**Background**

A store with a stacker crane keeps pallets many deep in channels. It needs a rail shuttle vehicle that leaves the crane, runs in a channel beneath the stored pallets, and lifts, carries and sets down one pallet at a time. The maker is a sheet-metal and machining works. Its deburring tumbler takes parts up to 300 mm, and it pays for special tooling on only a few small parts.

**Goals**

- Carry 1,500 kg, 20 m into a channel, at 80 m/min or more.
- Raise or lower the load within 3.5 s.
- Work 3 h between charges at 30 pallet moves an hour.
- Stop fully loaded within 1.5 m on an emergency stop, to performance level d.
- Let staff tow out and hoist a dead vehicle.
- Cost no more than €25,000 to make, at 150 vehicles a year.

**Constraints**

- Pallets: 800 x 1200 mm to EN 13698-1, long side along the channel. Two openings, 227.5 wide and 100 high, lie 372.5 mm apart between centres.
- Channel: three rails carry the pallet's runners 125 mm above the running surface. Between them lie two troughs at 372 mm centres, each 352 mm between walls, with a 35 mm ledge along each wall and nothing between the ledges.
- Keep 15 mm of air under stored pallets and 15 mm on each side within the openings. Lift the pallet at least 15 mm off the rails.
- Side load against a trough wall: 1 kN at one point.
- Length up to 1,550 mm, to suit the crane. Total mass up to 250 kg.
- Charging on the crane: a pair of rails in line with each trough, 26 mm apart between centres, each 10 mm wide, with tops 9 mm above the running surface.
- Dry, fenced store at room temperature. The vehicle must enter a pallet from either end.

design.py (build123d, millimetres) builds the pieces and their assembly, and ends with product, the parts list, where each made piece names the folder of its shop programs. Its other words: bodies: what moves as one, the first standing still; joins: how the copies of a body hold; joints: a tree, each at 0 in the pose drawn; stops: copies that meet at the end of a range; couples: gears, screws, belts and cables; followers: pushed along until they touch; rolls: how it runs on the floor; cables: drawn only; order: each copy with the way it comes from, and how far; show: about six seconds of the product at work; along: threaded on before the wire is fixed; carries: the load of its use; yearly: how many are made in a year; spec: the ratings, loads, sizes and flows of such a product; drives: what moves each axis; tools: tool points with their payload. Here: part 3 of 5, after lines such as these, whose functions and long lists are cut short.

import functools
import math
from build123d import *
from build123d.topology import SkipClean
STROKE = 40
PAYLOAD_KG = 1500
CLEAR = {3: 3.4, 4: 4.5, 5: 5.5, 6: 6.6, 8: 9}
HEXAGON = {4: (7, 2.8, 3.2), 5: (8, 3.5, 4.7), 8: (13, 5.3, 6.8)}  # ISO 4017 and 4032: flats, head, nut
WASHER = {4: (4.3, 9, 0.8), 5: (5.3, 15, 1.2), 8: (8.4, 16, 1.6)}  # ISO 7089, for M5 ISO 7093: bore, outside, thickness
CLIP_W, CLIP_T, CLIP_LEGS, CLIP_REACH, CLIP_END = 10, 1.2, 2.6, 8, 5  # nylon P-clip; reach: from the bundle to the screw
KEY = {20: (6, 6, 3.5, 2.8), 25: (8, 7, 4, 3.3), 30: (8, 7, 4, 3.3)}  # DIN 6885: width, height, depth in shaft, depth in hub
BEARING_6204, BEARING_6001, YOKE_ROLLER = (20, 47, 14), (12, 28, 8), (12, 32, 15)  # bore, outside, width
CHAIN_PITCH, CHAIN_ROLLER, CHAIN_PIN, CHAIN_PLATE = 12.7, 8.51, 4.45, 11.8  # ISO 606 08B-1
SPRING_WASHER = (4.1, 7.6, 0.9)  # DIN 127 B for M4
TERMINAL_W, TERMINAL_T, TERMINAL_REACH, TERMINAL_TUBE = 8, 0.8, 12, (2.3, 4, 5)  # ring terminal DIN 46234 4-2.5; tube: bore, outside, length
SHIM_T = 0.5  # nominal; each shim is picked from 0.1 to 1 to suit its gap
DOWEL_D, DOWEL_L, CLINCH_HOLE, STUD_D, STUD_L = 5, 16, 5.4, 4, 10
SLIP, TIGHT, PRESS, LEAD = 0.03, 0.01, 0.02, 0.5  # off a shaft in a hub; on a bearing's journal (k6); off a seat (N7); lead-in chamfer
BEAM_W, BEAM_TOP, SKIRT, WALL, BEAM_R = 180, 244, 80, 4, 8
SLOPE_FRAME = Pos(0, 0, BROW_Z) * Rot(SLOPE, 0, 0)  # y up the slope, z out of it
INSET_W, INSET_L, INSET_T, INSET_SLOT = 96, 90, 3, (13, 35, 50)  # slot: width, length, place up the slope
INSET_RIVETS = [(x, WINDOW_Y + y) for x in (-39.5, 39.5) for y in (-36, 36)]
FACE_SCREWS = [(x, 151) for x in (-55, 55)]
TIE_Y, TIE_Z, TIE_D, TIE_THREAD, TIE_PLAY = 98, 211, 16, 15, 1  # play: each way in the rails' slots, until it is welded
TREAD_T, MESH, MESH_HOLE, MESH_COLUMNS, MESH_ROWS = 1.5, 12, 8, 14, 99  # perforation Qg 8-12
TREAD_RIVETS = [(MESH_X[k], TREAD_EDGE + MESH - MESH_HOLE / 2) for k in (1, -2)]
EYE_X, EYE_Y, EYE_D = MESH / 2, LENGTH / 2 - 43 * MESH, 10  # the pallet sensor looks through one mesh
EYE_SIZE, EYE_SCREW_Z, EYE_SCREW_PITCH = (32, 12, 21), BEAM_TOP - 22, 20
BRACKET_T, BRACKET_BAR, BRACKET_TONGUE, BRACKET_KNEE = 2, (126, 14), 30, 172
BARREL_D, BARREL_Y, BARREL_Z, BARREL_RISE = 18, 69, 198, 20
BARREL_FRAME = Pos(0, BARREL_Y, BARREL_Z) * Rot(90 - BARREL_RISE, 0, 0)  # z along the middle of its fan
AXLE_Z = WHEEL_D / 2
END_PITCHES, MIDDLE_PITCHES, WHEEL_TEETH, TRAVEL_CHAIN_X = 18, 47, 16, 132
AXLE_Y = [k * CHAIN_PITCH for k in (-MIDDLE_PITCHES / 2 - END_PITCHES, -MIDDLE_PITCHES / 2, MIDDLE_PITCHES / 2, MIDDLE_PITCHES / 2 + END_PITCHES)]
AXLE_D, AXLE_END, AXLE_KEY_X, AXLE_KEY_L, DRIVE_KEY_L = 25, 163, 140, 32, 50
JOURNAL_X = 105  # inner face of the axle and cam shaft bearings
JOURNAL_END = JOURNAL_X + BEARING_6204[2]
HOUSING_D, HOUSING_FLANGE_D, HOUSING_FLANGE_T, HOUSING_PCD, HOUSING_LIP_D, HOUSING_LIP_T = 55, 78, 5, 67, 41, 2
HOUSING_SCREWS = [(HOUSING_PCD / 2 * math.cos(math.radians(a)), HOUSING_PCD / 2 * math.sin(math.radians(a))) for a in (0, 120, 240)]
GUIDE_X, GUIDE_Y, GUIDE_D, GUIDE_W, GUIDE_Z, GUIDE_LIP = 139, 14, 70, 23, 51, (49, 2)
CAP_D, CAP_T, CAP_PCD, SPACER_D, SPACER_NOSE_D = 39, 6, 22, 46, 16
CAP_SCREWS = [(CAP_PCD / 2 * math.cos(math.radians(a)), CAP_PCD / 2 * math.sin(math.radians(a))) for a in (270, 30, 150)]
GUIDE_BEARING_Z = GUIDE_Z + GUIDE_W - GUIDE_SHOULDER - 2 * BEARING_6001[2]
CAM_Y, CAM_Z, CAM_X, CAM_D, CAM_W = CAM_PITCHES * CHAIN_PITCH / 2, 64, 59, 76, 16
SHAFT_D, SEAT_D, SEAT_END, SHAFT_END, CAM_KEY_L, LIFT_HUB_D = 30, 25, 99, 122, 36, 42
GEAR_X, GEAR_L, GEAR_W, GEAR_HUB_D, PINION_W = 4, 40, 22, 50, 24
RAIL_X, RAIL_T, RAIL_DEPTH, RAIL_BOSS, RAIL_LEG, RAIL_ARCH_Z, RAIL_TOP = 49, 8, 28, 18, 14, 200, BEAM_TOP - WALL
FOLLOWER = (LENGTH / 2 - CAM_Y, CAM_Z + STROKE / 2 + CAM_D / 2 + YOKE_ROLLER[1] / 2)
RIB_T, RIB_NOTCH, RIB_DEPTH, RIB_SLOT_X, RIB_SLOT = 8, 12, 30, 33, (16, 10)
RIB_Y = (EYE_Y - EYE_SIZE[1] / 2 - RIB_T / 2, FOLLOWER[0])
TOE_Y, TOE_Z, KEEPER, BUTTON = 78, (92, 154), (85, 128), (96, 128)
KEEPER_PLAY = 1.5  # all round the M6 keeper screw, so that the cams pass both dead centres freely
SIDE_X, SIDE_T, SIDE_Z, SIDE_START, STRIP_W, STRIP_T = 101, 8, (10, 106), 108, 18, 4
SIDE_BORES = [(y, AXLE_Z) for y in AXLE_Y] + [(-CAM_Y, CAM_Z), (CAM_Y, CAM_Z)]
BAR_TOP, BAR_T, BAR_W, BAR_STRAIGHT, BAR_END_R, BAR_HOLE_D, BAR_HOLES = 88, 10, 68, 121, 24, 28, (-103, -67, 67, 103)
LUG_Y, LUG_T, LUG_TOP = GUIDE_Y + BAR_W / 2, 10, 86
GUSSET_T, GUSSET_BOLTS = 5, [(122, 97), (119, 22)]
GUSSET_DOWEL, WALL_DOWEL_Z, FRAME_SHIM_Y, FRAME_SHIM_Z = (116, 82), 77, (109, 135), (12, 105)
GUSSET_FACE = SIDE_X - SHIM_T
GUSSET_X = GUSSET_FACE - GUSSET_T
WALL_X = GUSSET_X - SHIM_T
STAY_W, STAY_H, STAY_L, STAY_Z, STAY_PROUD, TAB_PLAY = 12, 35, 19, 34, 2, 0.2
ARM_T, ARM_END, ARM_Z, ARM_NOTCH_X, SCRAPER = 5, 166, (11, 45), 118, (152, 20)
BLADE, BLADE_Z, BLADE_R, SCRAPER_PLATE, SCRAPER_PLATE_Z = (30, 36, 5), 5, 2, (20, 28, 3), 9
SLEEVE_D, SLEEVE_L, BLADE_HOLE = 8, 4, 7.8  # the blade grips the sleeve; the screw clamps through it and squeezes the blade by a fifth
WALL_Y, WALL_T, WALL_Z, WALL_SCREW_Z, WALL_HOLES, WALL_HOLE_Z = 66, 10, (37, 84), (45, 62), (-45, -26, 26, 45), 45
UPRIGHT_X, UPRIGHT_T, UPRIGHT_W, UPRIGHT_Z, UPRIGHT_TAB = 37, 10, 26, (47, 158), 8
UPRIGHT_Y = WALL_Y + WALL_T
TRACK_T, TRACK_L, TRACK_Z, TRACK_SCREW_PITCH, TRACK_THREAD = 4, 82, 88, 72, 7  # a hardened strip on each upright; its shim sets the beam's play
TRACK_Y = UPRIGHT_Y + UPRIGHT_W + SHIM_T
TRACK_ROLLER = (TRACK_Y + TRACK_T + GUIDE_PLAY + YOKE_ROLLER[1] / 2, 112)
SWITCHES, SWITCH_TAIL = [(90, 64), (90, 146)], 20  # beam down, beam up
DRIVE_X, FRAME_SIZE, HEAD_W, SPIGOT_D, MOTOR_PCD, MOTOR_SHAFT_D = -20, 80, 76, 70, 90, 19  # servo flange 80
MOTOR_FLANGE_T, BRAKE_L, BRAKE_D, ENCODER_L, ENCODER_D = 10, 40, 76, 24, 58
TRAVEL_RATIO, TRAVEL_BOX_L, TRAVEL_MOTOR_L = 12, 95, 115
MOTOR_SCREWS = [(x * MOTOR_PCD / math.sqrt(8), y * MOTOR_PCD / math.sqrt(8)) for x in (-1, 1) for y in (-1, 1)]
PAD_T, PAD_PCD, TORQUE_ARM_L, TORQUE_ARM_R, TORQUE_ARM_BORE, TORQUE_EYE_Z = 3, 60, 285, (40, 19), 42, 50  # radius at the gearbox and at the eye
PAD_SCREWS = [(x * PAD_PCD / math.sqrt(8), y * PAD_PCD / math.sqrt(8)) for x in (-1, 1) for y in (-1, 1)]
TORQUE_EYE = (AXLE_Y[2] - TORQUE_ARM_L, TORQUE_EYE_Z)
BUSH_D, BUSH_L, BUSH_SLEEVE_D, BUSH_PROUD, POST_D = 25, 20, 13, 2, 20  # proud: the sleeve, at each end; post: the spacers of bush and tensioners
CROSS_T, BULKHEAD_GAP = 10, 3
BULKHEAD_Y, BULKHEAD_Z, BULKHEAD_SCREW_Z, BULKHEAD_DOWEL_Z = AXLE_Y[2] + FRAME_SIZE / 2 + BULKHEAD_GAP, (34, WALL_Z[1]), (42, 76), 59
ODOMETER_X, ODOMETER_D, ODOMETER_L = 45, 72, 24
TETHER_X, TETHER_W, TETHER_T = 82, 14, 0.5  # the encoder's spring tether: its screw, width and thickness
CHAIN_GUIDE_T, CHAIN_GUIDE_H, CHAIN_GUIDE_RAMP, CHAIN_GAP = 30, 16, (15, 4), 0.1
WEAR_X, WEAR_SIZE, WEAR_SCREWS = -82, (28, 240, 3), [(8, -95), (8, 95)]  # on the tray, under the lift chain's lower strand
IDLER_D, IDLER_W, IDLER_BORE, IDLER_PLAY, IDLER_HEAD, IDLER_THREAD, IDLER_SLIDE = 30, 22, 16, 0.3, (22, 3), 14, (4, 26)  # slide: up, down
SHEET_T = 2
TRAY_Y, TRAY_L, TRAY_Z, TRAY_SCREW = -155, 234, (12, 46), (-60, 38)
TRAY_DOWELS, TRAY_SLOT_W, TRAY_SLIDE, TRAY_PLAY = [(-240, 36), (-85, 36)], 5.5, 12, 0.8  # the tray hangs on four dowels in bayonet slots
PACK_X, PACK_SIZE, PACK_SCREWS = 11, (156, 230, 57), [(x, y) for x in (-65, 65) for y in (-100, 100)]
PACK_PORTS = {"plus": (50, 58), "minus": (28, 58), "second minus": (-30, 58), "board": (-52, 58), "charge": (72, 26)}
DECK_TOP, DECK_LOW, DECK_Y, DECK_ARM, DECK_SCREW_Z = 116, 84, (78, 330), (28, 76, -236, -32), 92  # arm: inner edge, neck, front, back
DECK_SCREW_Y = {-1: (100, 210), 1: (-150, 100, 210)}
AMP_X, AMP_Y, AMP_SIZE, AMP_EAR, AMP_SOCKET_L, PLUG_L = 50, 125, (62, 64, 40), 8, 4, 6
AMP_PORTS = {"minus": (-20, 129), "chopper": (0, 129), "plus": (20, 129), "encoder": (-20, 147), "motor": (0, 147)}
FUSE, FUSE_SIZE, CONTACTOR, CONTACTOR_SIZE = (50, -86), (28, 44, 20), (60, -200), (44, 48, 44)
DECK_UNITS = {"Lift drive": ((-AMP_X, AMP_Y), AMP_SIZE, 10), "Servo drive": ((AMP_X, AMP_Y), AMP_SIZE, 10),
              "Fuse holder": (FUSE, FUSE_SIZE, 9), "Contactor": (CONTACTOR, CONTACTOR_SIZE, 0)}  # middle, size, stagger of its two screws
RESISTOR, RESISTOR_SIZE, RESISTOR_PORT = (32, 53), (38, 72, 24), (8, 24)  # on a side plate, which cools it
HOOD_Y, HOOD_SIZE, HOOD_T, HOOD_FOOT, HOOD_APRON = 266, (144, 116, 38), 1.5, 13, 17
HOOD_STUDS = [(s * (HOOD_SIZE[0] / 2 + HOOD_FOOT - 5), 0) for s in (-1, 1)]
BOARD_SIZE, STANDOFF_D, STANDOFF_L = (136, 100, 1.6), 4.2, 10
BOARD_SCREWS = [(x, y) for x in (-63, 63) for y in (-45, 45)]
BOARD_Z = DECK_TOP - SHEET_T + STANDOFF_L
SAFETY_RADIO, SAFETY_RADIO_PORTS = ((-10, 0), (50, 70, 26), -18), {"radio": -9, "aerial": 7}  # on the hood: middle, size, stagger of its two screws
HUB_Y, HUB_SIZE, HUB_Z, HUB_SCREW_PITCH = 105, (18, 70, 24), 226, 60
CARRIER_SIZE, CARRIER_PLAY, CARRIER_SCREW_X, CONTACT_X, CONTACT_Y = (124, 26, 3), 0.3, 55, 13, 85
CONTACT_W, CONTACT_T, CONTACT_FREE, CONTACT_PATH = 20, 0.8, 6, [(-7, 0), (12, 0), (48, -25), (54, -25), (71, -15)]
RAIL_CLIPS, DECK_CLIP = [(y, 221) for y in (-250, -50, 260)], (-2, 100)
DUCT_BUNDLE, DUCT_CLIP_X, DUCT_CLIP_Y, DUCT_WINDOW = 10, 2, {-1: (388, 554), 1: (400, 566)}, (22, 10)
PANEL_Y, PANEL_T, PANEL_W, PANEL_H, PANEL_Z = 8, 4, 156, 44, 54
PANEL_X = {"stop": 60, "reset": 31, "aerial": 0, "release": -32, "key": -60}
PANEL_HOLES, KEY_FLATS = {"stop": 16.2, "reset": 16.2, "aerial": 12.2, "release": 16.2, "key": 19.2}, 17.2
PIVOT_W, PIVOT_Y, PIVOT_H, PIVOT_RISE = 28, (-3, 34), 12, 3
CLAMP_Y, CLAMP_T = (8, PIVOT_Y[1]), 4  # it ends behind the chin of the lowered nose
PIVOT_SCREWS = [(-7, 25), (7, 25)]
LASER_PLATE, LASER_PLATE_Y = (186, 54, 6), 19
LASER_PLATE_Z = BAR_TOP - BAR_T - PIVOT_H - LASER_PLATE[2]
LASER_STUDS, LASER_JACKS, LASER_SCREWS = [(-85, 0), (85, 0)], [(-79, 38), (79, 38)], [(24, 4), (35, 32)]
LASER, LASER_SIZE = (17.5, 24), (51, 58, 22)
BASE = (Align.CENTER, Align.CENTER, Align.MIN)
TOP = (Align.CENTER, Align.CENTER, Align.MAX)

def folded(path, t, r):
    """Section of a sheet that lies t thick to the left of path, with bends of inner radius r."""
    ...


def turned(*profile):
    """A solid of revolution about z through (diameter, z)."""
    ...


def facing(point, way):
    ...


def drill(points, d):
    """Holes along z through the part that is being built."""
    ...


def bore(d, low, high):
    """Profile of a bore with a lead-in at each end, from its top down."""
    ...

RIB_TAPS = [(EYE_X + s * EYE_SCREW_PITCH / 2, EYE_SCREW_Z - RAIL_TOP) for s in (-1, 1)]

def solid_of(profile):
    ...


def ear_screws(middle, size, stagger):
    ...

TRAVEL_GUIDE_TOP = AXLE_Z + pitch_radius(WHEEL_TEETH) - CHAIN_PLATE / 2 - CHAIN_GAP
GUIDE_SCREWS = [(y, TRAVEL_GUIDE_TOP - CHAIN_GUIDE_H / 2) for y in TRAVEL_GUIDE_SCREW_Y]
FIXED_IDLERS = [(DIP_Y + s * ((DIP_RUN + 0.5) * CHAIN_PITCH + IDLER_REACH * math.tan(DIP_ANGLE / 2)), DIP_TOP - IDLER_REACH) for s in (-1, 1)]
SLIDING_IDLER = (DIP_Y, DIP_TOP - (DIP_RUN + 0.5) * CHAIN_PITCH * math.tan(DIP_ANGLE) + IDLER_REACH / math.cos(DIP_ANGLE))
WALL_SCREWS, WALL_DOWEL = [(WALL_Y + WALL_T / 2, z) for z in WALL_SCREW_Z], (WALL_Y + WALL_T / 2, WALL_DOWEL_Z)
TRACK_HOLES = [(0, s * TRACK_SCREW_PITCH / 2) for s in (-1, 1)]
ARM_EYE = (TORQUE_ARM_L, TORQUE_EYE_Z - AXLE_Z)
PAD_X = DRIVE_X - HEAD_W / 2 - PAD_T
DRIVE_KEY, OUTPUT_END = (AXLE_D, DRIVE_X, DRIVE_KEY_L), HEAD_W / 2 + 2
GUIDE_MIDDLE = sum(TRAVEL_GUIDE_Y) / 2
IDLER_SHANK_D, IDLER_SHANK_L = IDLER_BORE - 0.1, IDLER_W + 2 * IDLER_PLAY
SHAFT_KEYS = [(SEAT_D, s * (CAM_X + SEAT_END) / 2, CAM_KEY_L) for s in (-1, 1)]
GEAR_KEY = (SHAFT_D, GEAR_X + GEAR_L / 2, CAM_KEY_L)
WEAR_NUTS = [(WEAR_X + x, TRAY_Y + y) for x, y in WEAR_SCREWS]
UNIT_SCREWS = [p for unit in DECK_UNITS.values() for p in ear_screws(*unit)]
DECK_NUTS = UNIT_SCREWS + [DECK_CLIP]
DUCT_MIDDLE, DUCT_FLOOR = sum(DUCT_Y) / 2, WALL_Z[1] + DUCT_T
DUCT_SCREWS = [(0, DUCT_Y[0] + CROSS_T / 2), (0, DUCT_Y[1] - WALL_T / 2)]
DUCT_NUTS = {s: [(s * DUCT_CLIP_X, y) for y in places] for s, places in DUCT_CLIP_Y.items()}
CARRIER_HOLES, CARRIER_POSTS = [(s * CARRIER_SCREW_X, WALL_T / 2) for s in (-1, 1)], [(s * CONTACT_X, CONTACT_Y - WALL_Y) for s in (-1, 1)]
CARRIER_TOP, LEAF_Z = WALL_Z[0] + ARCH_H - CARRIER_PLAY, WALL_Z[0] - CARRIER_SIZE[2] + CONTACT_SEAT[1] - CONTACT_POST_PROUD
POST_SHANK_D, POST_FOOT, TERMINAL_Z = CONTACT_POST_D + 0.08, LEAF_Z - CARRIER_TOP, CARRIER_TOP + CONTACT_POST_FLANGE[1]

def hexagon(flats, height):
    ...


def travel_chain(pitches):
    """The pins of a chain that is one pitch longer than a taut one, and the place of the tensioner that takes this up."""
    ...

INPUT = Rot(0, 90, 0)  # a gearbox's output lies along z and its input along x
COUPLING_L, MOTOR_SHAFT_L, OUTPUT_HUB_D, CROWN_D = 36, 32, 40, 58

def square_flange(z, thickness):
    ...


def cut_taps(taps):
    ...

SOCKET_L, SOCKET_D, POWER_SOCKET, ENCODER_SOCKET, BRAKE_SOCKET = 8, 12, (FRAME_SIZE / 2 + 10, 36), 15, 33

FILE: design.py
def make_motor(length):
    """Stator and case, from the flange at z = 0; the power socket stands on +y and faces the tail."""
    flange = square_flange(0, MOTOR_FLANGE_T)
    with BuildPart() as case:
        with BuildSketch(Plane.XY.offset(MOTOR_FLANGE_T)):
            RectangleRounded(FRAME_SIZE - 2, FRAME_SIZE - 2, 7)
            with Locations(*MOTOR_SCREWS):
                RectangleRounded(16, 16, 5, mode=Mode.SUBTRACT)  # room for the screws
        extrude(amount=length - MOTOR_FLANGE_T)
        add(flange)
        Cylinder(SPIGOT_D / 2, 3, align=TOP)
        with Locations((0, POWER_SOCKET[0] - 2, length / 2)):
            Box(20, 20, 20)
        with Locations((0, POWER_SOCKET[0], length / 2)):
            Cylinder(SOCKET_D / 2 + 1, POWER_SOCKET[1])
        add(solid_of([(20.06, -3), (20.06, 14.9), (42, 14.9), (42, length - 14.9), (12.06, length - 14.9), (12.06, length)]), mode=Mode.SUBTRACT)
        drill(MOTOR_SCREWS, CLEAR[5])
    return case.part


def make_rotor(length):
    """Keyed shaft, magnets, brake disc and code disc."""
    disc, code = length + 4, length + BRAKE_L + 8
    with BuildPart() as rotor:
        add(solid_of([(MOTOR_SHAFT_D - 0.02, -MOTOR_SHAFT_L), (MOTOR_SHAFT_D - 0.02, -4), (20, -4), (20, 15), (41, 15), (41, length - 15), (12, length - 15),
                      (12, disc), (60, disc), (60, disc + 6), (12, disc + 6), (12, code), (40, code), (40, code + 2)]))
        with Locations((0, 0, -7)):
            Box(MOTOR_SHAFT_D / 2 + 2.5, 6, MOTOR_SHAFT_L - 9, align=(Align.MIN, Align.CENTER, Align.MAX))
    return rotor.part


def make_brake():
    """Its own socket stands beside the encoder."""
    with BuildPart() as brake:
        add(turned((62, 0), (BRAKE_D, 0), (BRAKE_D, BRAKE_L - 2), (BRAKE_D - 4, BRAKE_L), (13, BRAKE_L), (13, 10.2), (62, 10.2)))
        with Locations((0, BRAKE_SOCKET, BRAKE_L)):
            Cylinder(2.8, SOCKET_L, align=BASE)
    return brake.part


def make_motor_encoder():
    with BuildPart() as encoder:
        add(turned((44, 0), (ENCODER_D, 0), (ENCODER_D, ENCODER_L - 2), (ENCODER_D - 4, ENCODER_L), (0, ENCODER_L), (0, 13), (44, 13)))
        with Locations((0, ENCODER_SOCKET, ENCODER_L)):
            Cylinder(SOCKET_D / 2, SOCKET_L, align=BASE)
    return encoder.part


ODOMETER_COLLAR_Z = ODOMETER_L / 2 + 6


def make_odometer():
    """Its socket stands on +y, away from the bulkhead."""
    with BuildPart() as case:
        Cylinder(ODOMETER_D / 2, ODOMETER_L)
        chamfer(case.edges().filter_by(GeomType.CIRCLE), 1.5)
        with Locations(Rot(-90, 0, 0)):
            Cylinder(SOCKET_D / 2, ODOMETER_D / 2 + SOCKET_L, align=BASE)
        add(solid_of([(37.06, -ODOMETER_L), (37.06, -4.1), (52, -4.1), (52, 4.1), (37.06, 4.1), (37.06, ODOMETER_L)]), mode=Mode.SUBTRACT)
    return case.part


def make_odometer_tether():
    """A spring leaf that stops the case turning and gives in every other way."""
    face, wall, screw = ODOMETER_L / 2, AXLE_Y[2] - BULKHEAD_Y, TETHER_X - ODOMETER_X
    with BuildPart() as tether:
        with BuildSketch(Plane.YZ):
            add(folded([(wall, screw + 6), (wall, screw - 7), (wall + BULKHEAD_GAP, face), (-22, face)], TETHER_T, 2))
        extrude(amount=TETHER_W / 2, both=True)
        drill([facing((0, wall, screw), (0, 1, 0))], CLEAR[4])
    return tether.part


def make_odometer_hub():
    with BuildPart() as hub:
        add(turned((37, -ODOMETER_L / 2), (37, -4), (50, -4), (50, 4), (37, 4), (37, ODOMETER_COLLAR_Z + 5), *bore(AXLE_D, -ODOMETER_L / 2, ODOMETER_COLLAR_Z + 5)))
        cut_taps([(4, 8, (18.5, 0, ODOMETER_COLLAR_Z), (1, 0, 0))])
    return hub.part


# ================================================================ bought electrics
def add_sockets(places, d, length=PLUG_L):
    """Keyed round sockets that stand out along each place's z."""
    for place in places:
        with Locations(place):
            Cylinder(d / 2, length, align=BASE)
            with Locations((d / 2, 0)):
                Box(1.6, 2, length, align=BASE)


PACK_TAPS = [(5, 9, (x, y, 0), (0, 0, -1)) for x, y in PACK_SCREWS]
PACK_Z = TRAY_Z[0] + SHEET_T


def make_battery_pack():
    with BuildPart() as pack:
        Box(*PACK_SIZE, align=BASE)
        fillet(pack.edges().filter_by(Axis.Z), 6)
        chamfer(pack.edges().group_by(Axis.Z)[-1], 2)
        add_sockets([facing((x - PACK_X, PACK_SIZE[1] / 2, z - PACK_Z), (0, 1, 0)) for x, z in PACK_PORTS.values()], 10)
        cut_taps(PACK_TAPS)
    return pack.part


def eared_unit(size, stagger, sockets):
    """A unit that two M4 screws hold by its ears; sockets: (x, front -1 or back 1, z over the floor)."""
    with BuildPart() as unit:
        Box(*size, align=BASE)
        chamfer(unit.edges().group_by(Axis.Z)[-1], 1.5)
        Box(size[0], size[1] + 2 * AMP_EAR, 3, align=BASE)
        drill(ear_screws((0, 0), size, stagger), CLEAR[4])
        add_sockets([facing((x, s * size[1] / 2, z - DECK_TOP), (0, s, 0)) for x, s, z in sockets], 9, AMP_SOCKET_L)
    return unit.part


WIRE_Z = AMP_PORTS["plus"][1]
FEED_X = AMP_X + AMP_PORTS["plus"][0]
CONTACTOR_PORTS = {"in": (FUSE[0], WIRE_Z), "out": (FEED_X, WIRE_Z), "second out": (FEED_X, 149), "control": (FUSE[0], 149)}


def make_servo_drive():
    with BuildPart() as drive:
        add(eared_unit(*DECK_UNITS["Servo drive"][1:], [(x, -1, z) for x, z in AMP_PORTS.values()] + [(0, 1, WIRE_Z)]))
        with Locations((0, 0, AMP_SIZE[2])):
            with GridLocations(7, 0, 8, 1):
                Box(4, AMP_SIZE[1], 6, mode=Mode.SUBTRACT)  # cooling ribs
    return drive.part


def make_fuse_holder():
    return eared_unit(*DECK_UNITS["Fuse holder"][1:], [(0, s, WIRE_Z) for s in (-1, 1)])


def make_contactor():
    return eared_unit(*DECK_UNITS["Contactor"][1:], [(x - CONTACTOR[0], 1, z) for x, z in CONTACTOR_PORTS.values()])


def make_safety_radio():
    _, size, stagger = SAFETY_RADIO
    return eared_unit(size, stagger, [(x, 1, DECK_TOP + size[2] / 2) for x in SAFETY_RADIO_PORTS.values()])


def make_brake_resistor():
    with BuildPart() as resistor:
        add(eared_unit(RESISTOR_SIZE, 10, []))
        add_sockets([Pos(*RESISTOR_PORT, RESISTOR_SIZE[2])], 9, AMP_SOCKET_L)
    return resistor.part


HUB_PORT_Y, HUB_TRUNK = (-21, -7, 7, 21), 6


def make_sensor_hub():
    with BuildPart() as hub:
        Box(*HUB_SIZE)
        drill([facing((0, s * HUB_SCREW_PITCH / 2, 0), (1, 0, 0)) for s in (-1, 1)], CLEAR[4])
        add_sockets([facing((HUB_SIZE[0] / 2, y, 0), (1, 0, 0)) for y in HUB_PORT_Y] + [facing((0, -HUB_SIZE[1] / 2, -HUB_TRUNK), (0, -1, 0))], 8)
    return hub.part


def make_pallet_sensor():  # looks up
    with BuildPart() as sensor:
        Box(*EYE_SIZE, align=BASE)
        with Locations((0, 0, EYE_SIZE[2])):
            Cylinder(3.5, 2, align=BASE)
        drill([facing((s * EYE_SCREW_PITCH / 2, 0, 4), (0, 1, 0)) for s in (-1, 1)], CLEAR[3])
        add_sockets([facing((0, EYE_SIZE[1] / 2, 8), (0, 1, 0))], 7)
    return sensor.part


BARREL_FRONT, BARREL_BACK, BARREL_THREAD = 9, 19, 12
SENSOR_PLUG_D, SENSOR_PLUG_L, SENSOR_PLUG_GRIP = 10, 30, 6  # M8 A to IEC 61076-2-104


def make_nose_sensor():
    with BuildPart() as sensor:
        add(turned((0, BARREL_FRONT - 2), (6, BARREL_FRONT - 2), (6, BARREL_FRONT - 0.5), (10, BARREL_FRONT - 0.5), (10, BARREL_FRONT - 1.5), (15, BARREL_FRONT - 1.5), (15, BARREL_FRONT),
                   (BARREL_D, BARREL_FRONT), (BARREL_D, -BARREL_THREAD), (8, -BARREL_THREAD), (8, -BARREL_BACK), (0, -BARREL_BACK)))
        add(hexagon(24, 4))
    return sensor.part


def make_sensor_plug():
    return turned((0, 0), (8, 0), (8, SENSOR_PLUG_GRIP), (SENSOR_PLUG_D, SENSOR_PLUG_GRIP), (SENSOR_PLUG_D, -14), (5, SENSOR_PLUG_GRIP - SENSOR_PLUG_L), (0, SENSOR_PLUG_GRIP - SENSOR_PLUG_L))


def make_lift_switch():
    with BuildPart() as switch:
        add(solid_of([(11, -UPRIGHT_T), (12, 0.5 - UPRIGHT_T), (12, SWITCH_TAIL - 7), (9, SWITCH_TAIL - 7), (9, SWITCH_TAIL)]))
        add(hexagon(17, 5))  # the collar sets its depth
    return switch.part


LASER_TAPS = [(4, 8, (x - LASER[0], y - LASER[1], 0), (0, 0, 1)) for x, y in LASER_SCREWS]
LASER_PANE, LASER_SOCKET = (39, 1.5, 18), (LASER_SIZE[0] / 2, 14, -LASER_SIZE[2] / 2)
LASER_COVER, LASER_COVER_Y = (1.5, 30, 18), -10  # over its display, on the side

def make_laser_window():
    with BuildPart() as pane:
        with Locations((0, (LASER_PANE[1] - LASER_SIZE[1]) / 2, -LASER_SIZE[2] / 2)):
            Box(*LASER_PANE)
    return pane.part


def make_laser_cover():
    with BuildPart() as cover:
        with Locations(((LASER_SIZE[0] - LASER_COVER[0]) / 2, LASER_COVER_Y, -LASER_SIZE[2] / 2)):
            Box(*LASER_COVER)
    return cover.part


def make_laser_sensor():
    panes = [make_laser_window(), make_laser_cover()]
    with BuildPart() as sensor:
        Box(*LASER_SIZE, align=TOP)
        chamfer(sensor.edges().filter_by(Axis.Z), 2)
        add(panes, mode=Mode.SUBTRACT)
        add_sockets([facing(LASER_SOCKET, (1, 0, 0))], 10)
        cut_taps(LASER_TAPS)
    return sensor.part


PANEL_D, KEY_D, STOP_RISE, STOP_NECK, PANEL_DEPTH = 16, 19, 27, 10, 33  # threaded bodies; depth: to the ends of the terminals
STOP_SPIGOT = (10, 10, 4)  # keys the contact block


def make_stop_body():
    with BuildPart() as body:
        add(turned((13.4, 5), (22, 5), (24, 4), (24, 0), (PANEL_D, 0), (PANEL_D, -STOP_NECK), (0, -STOP_NECK), (0, 1), (17, 1), (17, 3), (13.4, 3)))
        with Locations((0, 0, -STOP_NECK)):
            Box(*STOP_SPIGOT, align=TOP)
    return body.part


def make_stop_head():
    with BuildPart() as head:
        add(solid_of([(17, 1), (17, 3), (13.2, 3), (13.2, STOP_RISE - 14), (30, STOP_RISE - 14), (30, STOP_RISE)]))
        fillet(head.edges().group_by(Axis.Z)[-1], 7)
    return head.part


def make_stop_nut():
    with BuildPart() as nut:
        add(turned((PANEL_D, 0), (21, 0), (21, 4), (PANEL_D, 4)))
        with PolarLocations(10.5, 12):
            Hole(1)
    return nut.part


def make_stop_contacts():
    with BuildPart() as contacts:
        with Locations((0, 0, -STOP_NECK)):
            Box(20, 20, 6, align=TOP)
            with GridLocations(9, 0, 2, 1):
                Box(8.6, 18, PANEL_DEPTH - STOP_NECK, align=TOP)
            Box(*STOP_SPIGOT, align=TOP, mode=Mode.SUBTRACT)
    return contacts.part


def make_reset_button():
    with BuildPart() as body:
        add(turned((0, -3), (13.6, -3), (13.6, -1), (12.2, -1), (12.2, 2), (16.4, 2), (18, 1.2), (18, 0), (PANEL_D, 0), (PANEL_D, -15), (14, -15), (14, -PANEL_DEPTH), (0, -PANEL_DEPTH)))
    return body.part


def make_reset_cap():
    with BuildPart() as cap:
        add(solid_of([(13.6, -3), (13.6, -1), (12, -1), (12, 2), (11.4, 2.3)]))
    return cap.part


def make_key_switch():  # with its key, which comes out when it is off
    with BuildPart() as switch:
        add(solid_of([(KEY_D - 3, -PANEL_DEPTH), (KEY_D - 3, -14), (KEY_D, -14), (KEY_D, 0)]))
        Box(KEY_FLATS - 0.2, KEY_D, PANEL_DEPTH, align=TOP, mode=Mode.INTERSECT)
        add(solid_of([(22, 0), (22, 2.5), (19, 4)]))
        with BuildSketch(Plane.YZ):
            Rectangle(7, 10, align=(Align.CENTER, Align.MIN))
            with Locations((0, 17)):
                RectangleRounded(20, 18, 7)
            with Locations((0, 21)):
                Circle(2.5, mode=Mode.SUBTRACT)
        extrude(amount=1, both=True)
    return switch.part


RELEASE_TAIL, AERIAL_TAIL = 15, 12


def make_release_socket():  # M12 A to IEC 61076-2-101
    return turned((0, -RELEASE_TAIL), (PANEL_D, -RELEASE_TAIL), (PANEL_D, 0), (20, 0), (20, 3.5), (19, 4), (12, 4), (12, -5), (8.4, -5), (8.4, 3.5), (0, 3.5))


def make_aerial():
    with BuildPart() as aerial:
        add(solid_of([(12, -AERIAL_TAIL), (12, 0), (36, 0), (36, 14)]))
        fillet(aerial.edges().group_by(Axis.Z)[-1], 8)
    return aerial.part


# ================================================================ where each copy goes, and in which order
PLACES, BODIES, JOINS, JOINTS, COUPLES, FOLLOWERS, STOPS, DRIVES, TOOLS, WHEELS, CABLES = {}, {"frame": []}, [], [], [], [], [], [], [], [], []
X, Y, Z = Vector(1, 0, 0), Vector(0, 1, 0), Vector(0, 0, 1)
SIDEWAYS = Plane.YZ.location  # a plate that stands along the channel
ACROSS = Plane.XZ.location  # a plate that stands across it
TURNED = Rot(0, 0, 180)
BEAM_RANGE = [-STROKE - KEEPER_PLAY, KEEPER_PLAY]  # between the keepers' stops; the cams use the stroke


def fit(piece, place, body="frame"):
    PLACES.setdefault(piece, []).append(place)
    BODIES.setdefault(body, []).append(copy := f"{piece}-{len(PLACES[piece])}")
    return copy


def spot(frame, *point):
    return [round(v, 4) for v in (frame * Pos(*point)).position]


def way_of(frame, way):
    return [round(v, 6) for v in (frame * Pos(way)).position - frame.position]


def put(copies, way=None, travel=None):
    step = {"put": [copies] if isinstance(copies, str) else list(copies)}
    return step if way is None else {**step, "from": list(way), "travel": travel}


def group(name, steps, way=None, travel=None):
    return [{"group": name, "steps": steps}, put("@" + name, way, travel)]


def group_along(name, steps, *moves):
    """The moves count from its place outward."""
    return [{"group": name, "steps": steps}, {**put("@" + name), "path": [list(move) for move in moves]}]


def fasten(piece, frame, points, way, body="frame", travel=30):
    """Screws, rivets or nuts whose heads face way; gives the step that puts them in."""
    return put([fit(piece, frame * facing(p, way), body) for p in points], way_of(frame, way), travel)


def clinch(sheet, frame, points, way, body="frame"):
    step = fasten("Clinch nut", frame, points, way, body, 10)
    JOINS.extend([nut, sheet, "press"] for nut in step["put"])
    return step


def dowels(seat, frame, points, way, proud=0):
    """Driven in from way until they stand so far proud of points, with a press fit in seat."""
    step = fasten("Dowel", frame, [Vector(p) + way * (proud - DOWEL_L) for p in points], way, travel=20)
    JOINS.extend([dowel, seat, "press"] for dowel in step["put"])
    return step


def washered(screw, d, frame, points, way, body="frame", travel=30, washer_travel=10):
    return [fasten(f"Washer M{d}", frame, points, way, body, washer_travel), fasten(screw, frame, [Vector(p) + way * WASHER[d][2] for p in points], way, body, travel)]


def p_clips(d, frame, screws, toward, way, body="frame"):
    """On a face that looks toward way; the bundle lies toward from each screw."""
    seats = [frame * Location(Plane(Vector(p) + toward * (d / 2 + CLIP_REACH), x_dir=-toward, z_dir=way)) for p in screws]
    return [put([fit(f"P-clip {d}", seat, body) for seat in seats], way_of(frame, way), 15), *washered("Screw M4x8", 4, frame, [Vector(p) + way * CLIP_LEGS for p in screws], way, body, 15)]


def on_axis(frame, x, y, z, way):
    """For round pieces on a cross axis: z points along way * x, the keyway up."""
    return frame * Location(Plane((x, y, z), x_dir=Z, z_dir=X * way))


def in_keyseat(d):
    return Pos(d / 2 - KEY[d][2], 0, 0) * Rot(0, 90, 0)


def hinge(name, frame, at, axis, on="frame", **more):
    JOINTS.append({"name": name, "type": "hinge", "on": on, "moves": name, "at": spot(frame, *at), "axis": way_of(frame, axis), **more})
    return name


def servo(kind, name, frame, length, motor_length, ratio, output, roll, clock=0):
    """Gearbox and motor. frame: the gearbox; output: (piece, body); roll turns the motor's socket about its axis, and clock the output."""
    rotor_body, flange = f"{name} rotor", frame * INPUT * Pos(0, 0, length)
    case, shaft_in, shaft_out = fit(f"{kind} gearbox", frame), fit(f"{kind} gearbox input", frame * INPUT, rotor_body), fit(output[0], frame * Rot(0, 0, clock), output[1])
    motor, tail = flange * Rot(0, 0, roll), flange * Rot(0, 0, roll) * Pos(0, 0, motor_length)
    parts = [fit(f"{kind} motor", motor), fit(f"{kind} rotor", flange, rotor_body), fit(f"{kind} brake", tail), fit(f"{kind} encoder", tail * Pos(0, 0, BRAKE_L))]
    hinge(rotor_body, flange, (0, 0, 0), Z)
    COUPLES.append({"follows": rotor_body, "drive": output[1], "ratio": ratio, "between": [shaft_in, shaft_out], "unit": True})
    steps = [put([case, shaft_in, shaft_out]), put(parts, way_of(flange, Z), 45), fasten("Screw M5x20", flange, [(x, y, MOTOR_FLANGE_T) for x, y in MOTOR_SCREWS], Z)]
    return steps, case, parts[:2]


def side_member(car, s):
    plate = fit("Side plate", car * Pos(min(s * SIDE_X, s * (SIDE_X + SIDE_T)), 0, 0) * SIDEWAYS)
    strip = fit("Top strip", car * Pos(s * (SIDE_X + STRIP_W / 2), 0, SIDE_Z[1] + STRIP_T / 2))
    JOINS.append([strip, plate, "weld"])  # stitch welds of 30 every 150, listed as one seam
    return plate, [put(plate), put(strip, Z, 20), dowels(plate, car, [(s * (SIDE_X + SIDE_T), y, z) for y, z in TRAY_DOWELS], X * s)]


def housings(car, s):
    faces = [on_axis(car, s * (SIDE_X + SIDE_T), y, z, s) for y, z in SIDE_BORES]
    return [put([fit("Bearing housing", face) for face in faces], X * s, 80),
            put([fit("Screw M5x12", face * Pos(u, v, HOUSING_FLANGE_T)) for face in faces for u, v in HOUSING_SCREWS], X * s, 30)]


def bearings(car, y, z, body, shaft_copy):
    """Pressed onto their shaft by the inner ring, before it goes into the frame."""
    steps = []
    for s in (-1, 1):
        seat = on_axis(car, s * JOURNAL_X, y, z, s)
        rings = [fit("Bearing 6204 outer", seat), fit("Bearing 6204 inner", seat, body)]
        JOINS.append([rings[1], shaft_copy, "press"])
        steps.append(put(rings, X * s, 80))
    return steps


def cam_shaft(car, y, body, geared):
    at = lambda x, way=1: on_axis(car, x, y, CAM_Z, way)
    copy = fit("Gear shaft" if geared else "Cam shaft", at(0), body)
    steps, gear = [put(copy)], None
    if geared:
        gear = fit("Lift gear", at(GEAR_X), body)
        steps += [put(fit("Circlip 30", at(GEAR_X, -1), body), -X, 140), put(fit("Key 8x7x36", at(GEAR_KEY[1]) * in_keyseat(SHAFT_D), body), Z, 15), put(gear, X, 140),
                  put(fit("Circlip 30", at(GEAR_X + GEAR_L), body), X, 100)]
    steps.append(put([fit("Key 8x7x36", at(z) * in_keyseat(SEAT_D), body) for _, z, _ in SHAFT_KEYS], Z, 15))
    cams, sprocket = [], None
    for s in (-1, 1):
        cams.append(fit("Cam", at(s * CAM_X, s), body))
        outer = fit("Lift sprocket" if s < 0 else "Cam spacer", at(s * (CAM_X + CAM_W), s), body)
        sprocket = sprocket or outer
        steps += [put(cams[-1], X * s, 80), put(outer, X * s, 60), put(fit("Circlip 25", at(s * SEAT_END, s), body), X * s, 40)]
    steps += [*bearings(car, y, CAM_Z, body, copy), *[put(fit("Circlip 20", at(s * JOURNAL_END, s), body), X * s, 15) for s in (-1, 1)]]
    return steps, cams, sprocket, gear


def chain(kind, place, leader, follower, tensioner=None):
    """Each sprocket is (body, copy); a tensioner runs on the chain's back."""
    loop = fit(kind, place)
    for sprocket, more in ((follower, {}), (tensioner, {"crossed": True}))[:2 if tensioner else 1]:
        COUPLES.append({"follows": sprocket[0], "drive": leader[0], "between": [sprocket[1], leader[1]], "belt": loop, **more})
    return {"put": [loop], "in_place": "opened"}


def travel_chain_place(car, s, follows, leads):
    return car * Pos(s * TRAVEL_CHAIN_X, AXLE_Y[follows], AXLE_Z) * Rot(0, 0, 180 * (follows > leads)) * SIDEWAYS


def travel_chain_guide(car):
    face = SIDE_X + SIDE_T
    return [put(fit("Travel chain guide", car * Pos(face, GUIDE_MIDDLE, TRAVEL_GUIDE_TOP) * SIDEWAYS), X, 40),
            *washered("Screw M5x40", 5, car, [(face + CHAIN_GUIDE_T, y, z) for y, z in GUIDE_SCREWS], X, travel=45)]


def tensioner(car, s, follows, leads, name):
    """The bolt's square neck rides in the slot, so one spanner sets it from outside. Gives (body, sprocket) and the steps."""
    middle = travel_chain_place(car, s, follows, leads) * travel_chain(round(abs(AXLE_Y[leads] - AXLE_Y[follows]) / CHAIN_PITCH))[1]
    _, y, z = spot(middle, 0, 0, 0)
    body, face, ring = hinge(name, car, (s * TRAVEL_CHAIN_X, y, z), X), s * (TRAVEL_CHAIN_X + BEARING_6001[2] / 2), middle * Pos(0, 0, -BEARING_6001[2] / 2)
    rings = [fit("Tensioner sprocket", ring, body), fit("Tensioner sprocket inner", ring)]
    return (body, rings[0]), [put(fit("Carriage bolt M8x50", on_axis(car, s * SIDE_X, y, z, -s)), X * -s, 55), put(fit("Tensioner spacer", on_axis(car, s * (SIDE_X + SIDE_T), y, z, s)), X * s, 45),
                              put(rings, X * s, 30), *washered("Lock nut M8", 8, car, [(face, y, z)], X * s, travel=20, washer_travel=20)]


def idlers(car, side):
    steps, places = [], [*FIXED_IDLERS, SLIDING_IDLER]
    for k, (y, z) in enumerate(places, 1):
        at = on_axis(car, -SIDE_X, y, z, 1)
        body = hinge(f"{side} idler {k}", at, (0, 0, IDLER_SHANK_L / 2), Z)
        steps += group(body, [put(fit("Idler stud", at)), put(fit("Idler roller", at * Pos(0, 0, IDLER_PLAY), body), -X, 30)], X, 20)
    return steps + washered("Screw M8x20", 8, car, [(-SIDE_X - SIDE_T, y, z) for y, z in places], -X)


def guide_roller(end, s, name):
    at = lambda z: end * Pos(s * GUIDE_X, GUIDE_Y, z)
    body = hinge(name, end, (s * GUIDE_X, GUIDE_Y, GUIDE_Z + GUIDE_W / 2), Z)
    hub, tyre = fit("Guide hub", at(GUIDE_Z), body), fit("Guide tyre", at(GUIDE_Z), body)
    JOINS.append([tyre, hub, "overmould"])
    roller = [put(hub), put(tyre, Z, 30)]  # the tyre is moulded in place
    for k in (1, 0):
        seat = at(GUIDE_BEARING_Z + k * BEARING_6001[2])
        rings = [fit("Bearing 6001 outer", seat, body), fit("Bearing 6001 inner", seat)]
        JOINS.append([rings[0], hub, "press"])
        roller.append(put(rings, -Z, 30))
    return [put(fit("Guide pin", at(BAR_TOP)), Z, 45), fasten("Sunk screw M4x12", at(BAR_TOP + CAP_T), [(x, y, 0) for x, y in CAP_SCREWS], Z),
            put(fit("Guide spacer", at(BAR_TOP - BAR_T) * Rot(180, 0, 0)), -Z, 40), *group(name, roller, -Z, 40), put(fit("Circlip 12", at(GUIDE_BEARING_Z) * Rot(180, 0, 0)), -Z, 15)]


def laser_mount(end, bar):
    top, under = LASER_PLATE_Z + LASER_PLATE[2], BAR_TOP - BAR_T
    studs = [fit("Weld stud", end * Pos(x, y, under)) for x, y in LASER_STUDS]
    JOINS.extend([stud, bar, "weld"] for stud in studs)  # stud welds
    at_sensor = end * Pos(*LASER, LASER_PLATE_Z)
    plate = [put(fit("Laser plate", end * Pos(0, 0, LASER_PLATE_Z))), put([fit(piece, at_sensor) for piece in ("Laser sensor", "Laser window", "Laser cover")], -Z, 20),
             fasten("Screw M4x12", end, [(x, y, top) for x, y in LASER_SCREWS], Z)]
    steps = [put(fit("Pivot saddle", end * Pos(0, 0, under + 0.5)), Z, 25), put(fit("Pivot block", end * Pos(0, 0, top)), -Z, 20), *group("distance sensor", plate, -Z, 40),
             put(fit("Clamp plate", end * Pos(0, 0, BAR_TOP + PIVOT_RISE)), Z, 20), *washered("Screw M4x35", 4, end, [(x, y, BAR_TOP + PIVOT_RISE + CLAMP_T) for x, y in PIVOT_SCREWS], Z, travel=45),
             fasten("Bolt M5x20", end, [(x, y, under - 20) for x, y in LASER_JACKS], -Z),
             *[fasten("Nut M5", end, [(x, y, LASER_PLATE_Z - k * HEXAGON[5][2]) for x, y in LASER_STUDS], -Z) for k in (0, 1)]]
    return put(studs, -Z, 20), steps


def charging_contacts(end, holder):
    """Screw and nut clamp leaf, post and ring terminal to each other; the carrier only holds the post."""
    at = lambda z: [(x, WALL_Y + y, z) for x, y in CARRIER_POSTS]
    posts = fasten("Contact post", end, at(CARRIER_TOP), Z, travel=15)
    JOINS.extend([post, holder, "press"] for post in posts["put"])
    return [posts, put([fit("Charging contact", end * Pos(p)) for p in at(LEAF_Z)], -Z, 20), fasten("Screw M4x20", end, at(LEAF_Z - CONTACT_T), -Z),
            put([fit("Ring terminal", end * Pos(p)) for p in at(TERMINAL_Z)], Z, 10), fasten("Spring washer M4", end, at(TERMINAL_Z + TERMINAL_T), Z, travel=10),
            fasten("Nut M4", end, at(TERMINAL_Z + TERMINAL_T + SPRING_WASHER[2]), Z, travel=10)]


def guide_wall(end, rear):
    inward = way_of(end, Y)
    wall = fit("End wall", end * Pos(0, UPRIGHT_Y, 0) * ACROSS)
    uprights = [fit("Upright", end * Pos(x, 0, 0) * SIDEWAYS) for x in (-UPRIGHT_X - UPRIGHT_T, UPRIGHT_X)]
    JOINS.extend([upright, wall, "weld"] for upright in uprights)
    holder = fit("Contact carrier", end * Pos(0, WALL_Y, 0) * ACROSS)
    tracks = [end * Location(Plane((s * (UPRIGHT_X + UPRIGHT_T / 2), TRACK_Y, TRACK_Z), x_dir=X, z_dir=Y)) for s in (-1, 1)]
    steps = [put(wall), put(uprights, inward, 30), put([fit("Track shim", track * Pos(0, 0, -SHIM_T)) for track in tracks], inward, 10), put([fit("Track", track) for track in tracks], inward, 10),
             *[fasten("Sunk screw M3x10", track, [(x, y, TRACK_T) for x, y in TRACK_HOLES], Z, travel=15) for track in tracks],
             put(holder, -Z, 25), fasten("Screw M4x10", end, [(x, WALL_Y + y, WALL_Z[0] - CARRIER_SIZE[2]) for x, y in CARRIER_HOLES], -Z)]
    if rear:
        steps += charging_contacts(end, holder)
        for s, (y, z) in zip((1, -1), SWITCHES):
            steps.append(fasten("Lift switch", end, [(s * UPRIGHT_X, y, z)], X * -s, travel=14))
    return wall, uprights, steps


def control_panel(end, bar):
    """Gives the step that puts the panel under its crossbar, and those that fit it out."""
    panel = fit("Control panel", end * Pos(0, PANEL_Y + PANEL_T, 0) * ACROSS)
    JOINS.append([panel, bar, "weld"])
    at, steps = {name: end * Pos(x, PANEL_Y, PANEL_Z) * ACROSS for name, x in PANEL_X.items()}, []
    for name, unit, *moving in (("stop", "Stop button", "Stop button head"), ("reset", "Reset button", "Reset button cap"), ("aerial", "Aerial"), ("release", "Release socket"), ("key", "Key switch")):
        steps += [put([fit(piece, at[name]) for piece in (unit, *moving)], way_of(end, -Y), 40), fasten(f"{unit} nut", at[name], [(0, 0, -PANEL_T)], -Z, travel=32)]
    return put(panel, -Z, 40), [*steps, put(fit("Stop button contacts", at["stop"]), way_of(end, Y), 15)]


def end_frame(end, name, plates, rear, laser):
    inward, upright = way_of(end, Y), lambda s, x, t: end * Pos(min(s * x, s * (x + t)), 0, 0) * SIDEWAYS
    bar = fit("Crossbar", end * Pos(0, 0, BAR_TOP - BAR_T))
    welded, fitted = [put(bar)], []
    for s in (-1, 1):
        hand = lambda y: end * Pos(0, y, 0) * Rot(0, 0, 90 - 90 * s) * ACROSS
        lug, stay = fit("Lug", hand(LUG_Y + LUG_T / 2)), fit("Stay", end * Pos(s * (GUSSET_X - STAY_W / 2), LUG_Y - STAY_PROUD + STAY_L / 2, STAY_Z))
        gusset, arm = fit("Gusset", upright(s, GUSSET_X, GUSSET_T)), fit("Scraper arm", hand(LUG_Y + LUG_T + ARM_T / 2))
        JOINS.extend([[lug, bar, "weld"], [stay, lug, "weld"], [gusset, lug, "weld"], [arm, gusset, "weld"]])
        welded += [put(copy, inward, 40) for copy in (lug, stay, gusset, arm)]
        front = lambda depth: end * Pos(s * SCRAPER[0], LUG_Y + LUG_T - depth, SCRAPER[1]) * ACROSS
        fitted += [put(fit("Scraper blade", front(0)), way_of(end, -Y), 30), put(fit("Scraper sleeve", front(0)), way_of(end, -Y), 30),
                   put(fit("Scraper plate", front(SLEEVE_L)), way_of(end, -Y), 30), fasten("Screw M5x12", front(SLEEVE_L + SCRAPER_PLATE[2]), [(0, 0, 0)], Z), *guide_roller(end, s, f"{name} guide roller {(3 + s) // 2}")]
    if laser or rear:
        weld_on, mount = (laser_mount if laser else control_panel)(end, bar)
        welded.append(weld_on)
        fitted += mount
    wall, uprights, wall_steps = guide_wall(end, rear)
    fitted += group(f"{name} wall", wall_steps, inward, 90)
    for s in (-1, 1):
        fitted += [put(fit("Wall shim", upright(s, WALL_X, SHIM_T)), Z, 60), dowels(wall, end, [(s * WALL_X, *WALL_DOWEL)], X * s, DOWEL_L / 2),
                   fasten("Screw M6x16", end, [(s * GUSSET_FACE, y, z) for y, z in WALL_SCREWS], X * s)]
    steps = group(f"{name} end frame", welded + fitted, way_of(end, -Y), 90)
    for s, plate in zip((-1, 1), plates):
        steps += [put(fit("Frame shim", upright(s, GUSSET_FACE, SHIM_T)), Z, 100), dowels(plate, end, [(s * (SIDE_X + SIDE_T), *GUSSET_DOWEL)], X * s),
                  fasten("Bolt M8x25", end, [(s * GUSSET_X, y, z) for y, z in GUSSET_BOLTS], X * -s), fasten("Lock nut M8", end, [(s * (SIDE_X + SIDE_T), y, z) for y, z in GUSSET_BOLTS], X * s, travel=13)]
    return uprights, steps


def lifting_beam(car, ends, side):
    body = f"{side} beam"
    rails = {s: fit("Lift rail", car * Pos(min(s * RAIL_X, s * (RAIL_X + RAIL_T)), 0, 0) * SIDEWAYS, body) for s in (-1, 1)}
    channel, tread = fit("Beam channel", car * Pos(0, 0, BEAM_TOP), body), fit("Tread", car * Pos(0, 0, BEAM_TOP), body)
    ribs, ties, frame, noses, shell, cover, keepers, followers = [], [], [], [], [], [], [], []
    for (end, end_name), along in zip(ends, (1, -1)):
        slope, outward = end * SLOPE_FRAME, way_of(end, -Y)
        ribs += [fit("Rib", end * Pos(0, y + RIB_T / 2, RAIL_TOP) * ACROSS, body) for y in RIB_Y]
        ties.append(fit("Nose tie", on_axis(end, 0, TIE_Y, TIE_Z, 1), body))
        for s in (-1, 1):
            for kind, (y, z), out in (("cam", FOLLOWER, 1), ("track", TRACK_ROLLER, -1)):
                face = RAIL_X + RAIL_T / 2 + out * RAIL_T / 2
                seat, head, toward = on_axis(end, s * face, y, z, s * out), on_axis(end, s * (face + out * YOKE_ROLLER[2]), y, z, -s * out), way_of(end, X * s * out)
                roller = hinge(f"{side} {end_name} {kind} roller {(3 + s) // 2}", seat, (0, 0, YOKE_ROLLER[2] / 2), Z, on=body)
                rings = [fit("Yoke roller outer", seat, roller), fit("Yoke roller inner", seat, body)]
                followers += rings[:out > 0]
                frame += [put(rings, -Z, 50), put(fit("Roller pin", head, body), toward, 30)]
            button = fit("Slide button", on_axis(end, s * RAIL_X, *BUTTON, s), body)
            JOINS.append([button, rails[s * along], "press"])  # the upright in front of it keeps it in
            frame.append(put(button, way_of(end, X * -s), 15))
            keepers.append(fasten("Screw M6x20", end, [(s * (RAIL_X + RAIL_T), *KEEPER)], X * s, body))
        frame += [put(fit("Pallet sensor", end * Pos(EYE_X, EYE_Y, EYE_SCREW_Z - 4), body), way_of(end, Y), 30),
                  fasten("Screw M3x20", end, [(x, EYE_Y + EYE_SIZE[1] / 2, EYE_SCREW_Z) for x, _ in RIB_TAPS], Y, body)]
        nose, barrel = fit("Nose", slope, body), end * BARREL_FRAME
        JOINS.append([nose, channel, "weld"])  # butt weld, ground flush
        noses.append(put(nose, outward, 30))
        holder = fit("Sensor bracket", end, body)
        bracket = [put(holder), clinch(holder, end, [(x, WALL + BRACKET_T, z) for x, z in FACE_SCREWS], Y, body), put(fit("Nose sensor", barrel, body), way_of(barrel, Z), 25), fasten("Sensor nut", barrel, [(0, 0, -BRACKET_T)], -Z, body)]
        inset = fit("Sensor inset", slope * Pos(0, 0, -WALL - INSET_T), body)
        rivets = [fasten("Inset rivet", slope, [(x, y, 0) for x, y in INSET_RIVETS], Z, body), fasten("Tread rivet", slope, [(x, y, TREAD_T) for x, y in TREAD_RIVETS], Z, body)]
        gripped = [(nose, inset), (nose, tread) if along > 0 else (nose,)]  # the tread's rear end floats under its rivets' flanges
        JOINS.extend([rivet, sheet, "stake"] for step, sheets in zip(rivets, gripped) for rivet in step["put"] for sheet in sheets)  # blind rivets, pulled
        shell += [put(inset, way_of(slope, -Z), 40), *rivets, *group(f"{side} {end_name} nose sensor", bracket, -Z, 80),
                  fasten("Black screw M4x8", end, [(x, 0, z) for x, z in FACE_SCREWS], -Y, body)]
        cover += [*[fasten("Sunk screw M6x16", end, [(s * BEAM_W / 2, TIE_Y, TIE_Z)], X * s, body) for s in (-1, 1)],
                  put(fit("Sensor plug", barrel * Pos(0, 0, -BARREL_BACK), body), way_of(barrel, -Z), 10)]
    JOINS.extend([part, rail, "weld"] for part in ribs + ties for rail in rails.values())  # the ties are tacked while screwed into their own beam
    at_hub = car * Pos(HUB_SIZE[0] / 2 - RAIL_X, HUB_Y, HUB_Z)
    frame = [put(ribs[0]), *[put(rail, -Z, 40) for rail in rails.values()], put(ribs[1:], Z, 40), put(ties, X, 180), *frame,
             put(fit("Sensor hub", at_hub, body), X, 30), fasten("Screw M4x25", at_hub, [(HUB_SIZE[0] / 2, s * HUB_SCREW_PITCH / 2, 0) for s in (-1, 1)], X, body),
             *p_clips(6, car, [(RAIL_X, y, z) for y, z in RAIL_CLIPS], Z, -X, body)]
    steps = [put(channel), *noses, put(tread, Z, 30), *shell, *group(f"{side} lifting frame", frame, -Z, 160), *cover]
    JOINTS.append({"name": body, "type": "slide", "on": "frame", "moves": body, "at": spot(car, 0, 0, BEAM_TOP), "axis": [0, 0, 1], "range": BEAM_RANGE})
    TOOLS.append({"on": tread, "at": spot(car, 0, 0, BEAM_TOP + TREAD_T), "payload_kg": PAYLOAD_KG / 2})
    return followers, keepers, group(body, steps, Z, 130)


def deck_with_electrics(car, side):
    deck = fit("Deck", car)
    standoffs, studs = ([fit(piece, car * Pos(x, HOOD_Y + y, DECK_TOP - SHEET_T)) for x, y in points] for piece, points in (("Standoff", BOARD_SCREWS), ("Clinch stud", HOOD_STUDS)))
    JOINS.extend([post, deck, "press"] for post in standoffs + studs)
    units = [fit(piece, car * Pos(*middle, DECK_TOP)) for piece, (middle, _, _) in DECK_UNITS.items()]
    nuts = [clinch(deck, car, [(x, y, DECK_TOP - SHEET_T) for x, y in DECK_NUTS], -Z), *[clinch(deck, car, [(s * (SIDE_X - SHEET_T), y, DECK_SCREW_Z) for y in ys], X * -s) for s, ys in DECK_SCREW_Y.items()]]
    hood, roof = fit("Control hood", car * Pos(0, HOOD_Y, DECK_TOP)), car * Pos(0, HOOD_Y, DECK_TOP + HOOD_SIZE[2])
    cover = [put(hood), clinch(hood, roof, [(x, y, -HOOD_T) for x, y in ear_screws(*SAFETY_RADIO)], -Z), put(fit("Safety radio", roof * Pos(SAFETY_RADIO[0])), Z, 20),
             fasten("Screw M4x8", roof, [(x, y, 3) for x, y in ear_screws(*SAFETY_RADIO)], Z)]
    steps = [put(deck), *nuts, put(standoffs + studs, -Z, 20), *p_clips(5, car, [(*DECK_CLIP, DECK_TOP)], -X, Z),
             put(units, Z, 50), fasten("Screw M4x8", car, [(x, y, DECK_TOP + 3) for x, y in UNIT_SCREWS], Z),
             put(fit("Control board", car * Pos(0, HOOD_Y, BOARD_Z)), Z, 30), fasten("Screw M3x8", car, [(x, HOOD_Y + y, BOARD_Z + BOARD_SIZE[2]) for x, y in BOARD_SCREWS], Z),
             *group(f"{side} hood", cover, Z, 50), fasten("Lock nut M4", car, [(x, HOOD_Y + y, DECK_TOP + HOOD_T) for x, y in HOOD_STUDS], Z)]
    return group(f"{side} deck", steps, Z, 90) + [fasten("Screw M4x12", car, [(s * (SIDE_X + SIDE_T), y, DECK_SCREW_Z) for y in ys], X * s, travel=20) for s, ys in DECK_SCREW_Y.items()]


def cable_duct(car, side):
    duct = fit("Cable duct", car)
    steps = [put(duct), clinch(duct, car, [(x, y, WALL_Z[1]) for points in DUCT_NUTS.values() for x, y in points], -Z)]
    for s, points in DUCT_NUTS.items():
        steps += p_clips(DUCT_BUNDLE, car, [(x, y, DUCT_FLOOR) for x, y in points], X * s, Z)
    return group_along(f"{side} duct", steps, Z * 25, -Y * 60, Z * 70) + washered("Screw M4x10", 4, car, [(x, y, DUCT_FLOOR) for x, y in DUCT_SCREWS], Z)


def battery(car, side):
    tray = fit("Battery tray", car)
    steps = [put(tray), clinch(tray, car, [(SIDE_X - SHEET_T, *TRAY_SCREW)], -X), clinch(tray, car, [(x, y, TRAY_Z[0]) for x, y in WEAR_NUTS], -Z),
             put(fit("Lift chain guide", car * Pos(WEAR_X, TRAY_Y, PACK_Z)), Z, 40), fasten("Screw M4x8", car, [(x, y, PACK_Z + WEAR_SIZE[2]) for x, y in WEAR_NUTS], Z),
             put(fit("Battery pack", car * Pos(PACK_X, TRAY_Y, PACK_Z)), Z, 50), fasten("Button screw M5x8", car, [(PACK_X + x, TRAY_Y + y, TRAY_Z[0]) for x, y in PACK_SCREWS], -Z)]
    return [*group_along(f"{side} battery", steps, Y * TRAY_SLIDE, -Z * 80), fasten("Screw M4x12", car, [(SIDE_X + SIDE_T, *TRAY_SCREW)], X)]

def driven_axle(car, side, drive):
    """Gearmotor and encoder ride on the third axle."""
    at = lambda x, way=1: on_axis(car, x, AXLE_Y[2], AXLE_Z, way)
    axle, box = fit("Drive axle", at(0), drive), car * Pos(DRIVE_X, AXLE_Y[2], AXLE_Z) * TURNED * SIDEWAYS
    gearmotor, _, motor = servo("Travel", drive, box, TRAVEL_BOX_L, TRAVEL_MOTOR_L, TRAVEL_RATIO, ("Travel gearbox output", drive), -90)
    DRIVES.append({"joint": drive, "by": motor, "rated": 26, "peak": 75, "speed": 3000 * 6 / TRAVEL_RATIO, "brake": True})
    pad = box * Pos(0, 0, HEAD_W / 2 + PAD_T)
    arm, bush = fit("Torque arm", pad), [fit(piece, pad * Pos(ARM_EYE)) for piece in ("Torque bush shell", "Torque bush rubber", "Torque bush sleeve")]
    JOINS.append([bush[0], arm, "press"])
    gearmotor += [*group(f"{side} torque arm", [put(arm), put(bush, -X, 25)], -X, 20), fasten("Sunk screw M6x25", pad, [(x, y, CROSS_T) for x, y in PAD_SCREWS], Z)]
    circlip = lambda s: put(fit("Circlip 25", at(DRIVE_X + s * OUTPUT_END, s), drive), X * s, 150)
    return [put(axle), put(fit("Key 8x7x50", at(DRIVE_X) * in_keyseat(AXLE_D), drive), Z, 15), circlip(1), *group(f"{side} travel gearmotor", gearmotor, -X, 200), circlip(-1),
            put([fit("Axle encoder", at(ODOMETER_X)), fit("Axle encoder tether", at(ODOMETER_X)), fit("Axle encoder hub", at(ODOMETER_X), drive)], X, 150),
            fasten("Set screw", at(ODOMETER_X), [((AXLE_D - SLIP) / 2 + 6, 0, ODOMETER_COLLAR_Z)], X, drive), *bearings(car, AXLE_Y[2], AXLE_Z, drive, axle)]


def drive_anchors(car):
    """The torque arm's bush is bolted to the left side plate, the encoder's tether to the bulkhead."""
    return [put(fit("Torque spacer", on_axis(car, -SIDE_X, *TORQUE_EYE, 1)), -Z, 60), fasten("Screw M8x65", car, [(-SIDE_X - SIDE_T, *TORQUE_EYE)], -X, travel=70),
            *washered("Lock nut M8", 8, car, [(PAD_X + BUSH_PROUD, *TORQUE_EYE)], X, travel=16, washer_travel=18),
            fasten("Screw M4x20", car, [(TETHER_X, BULKHEAD_Y + CROSS_T, AXLE_Z)], Y, travel=22), fasten("Lock nut M4", car, [(TETHER_X, BULKHEAD_Y - TETHER_T, AXLE_Z)], -Y, travel=12)]
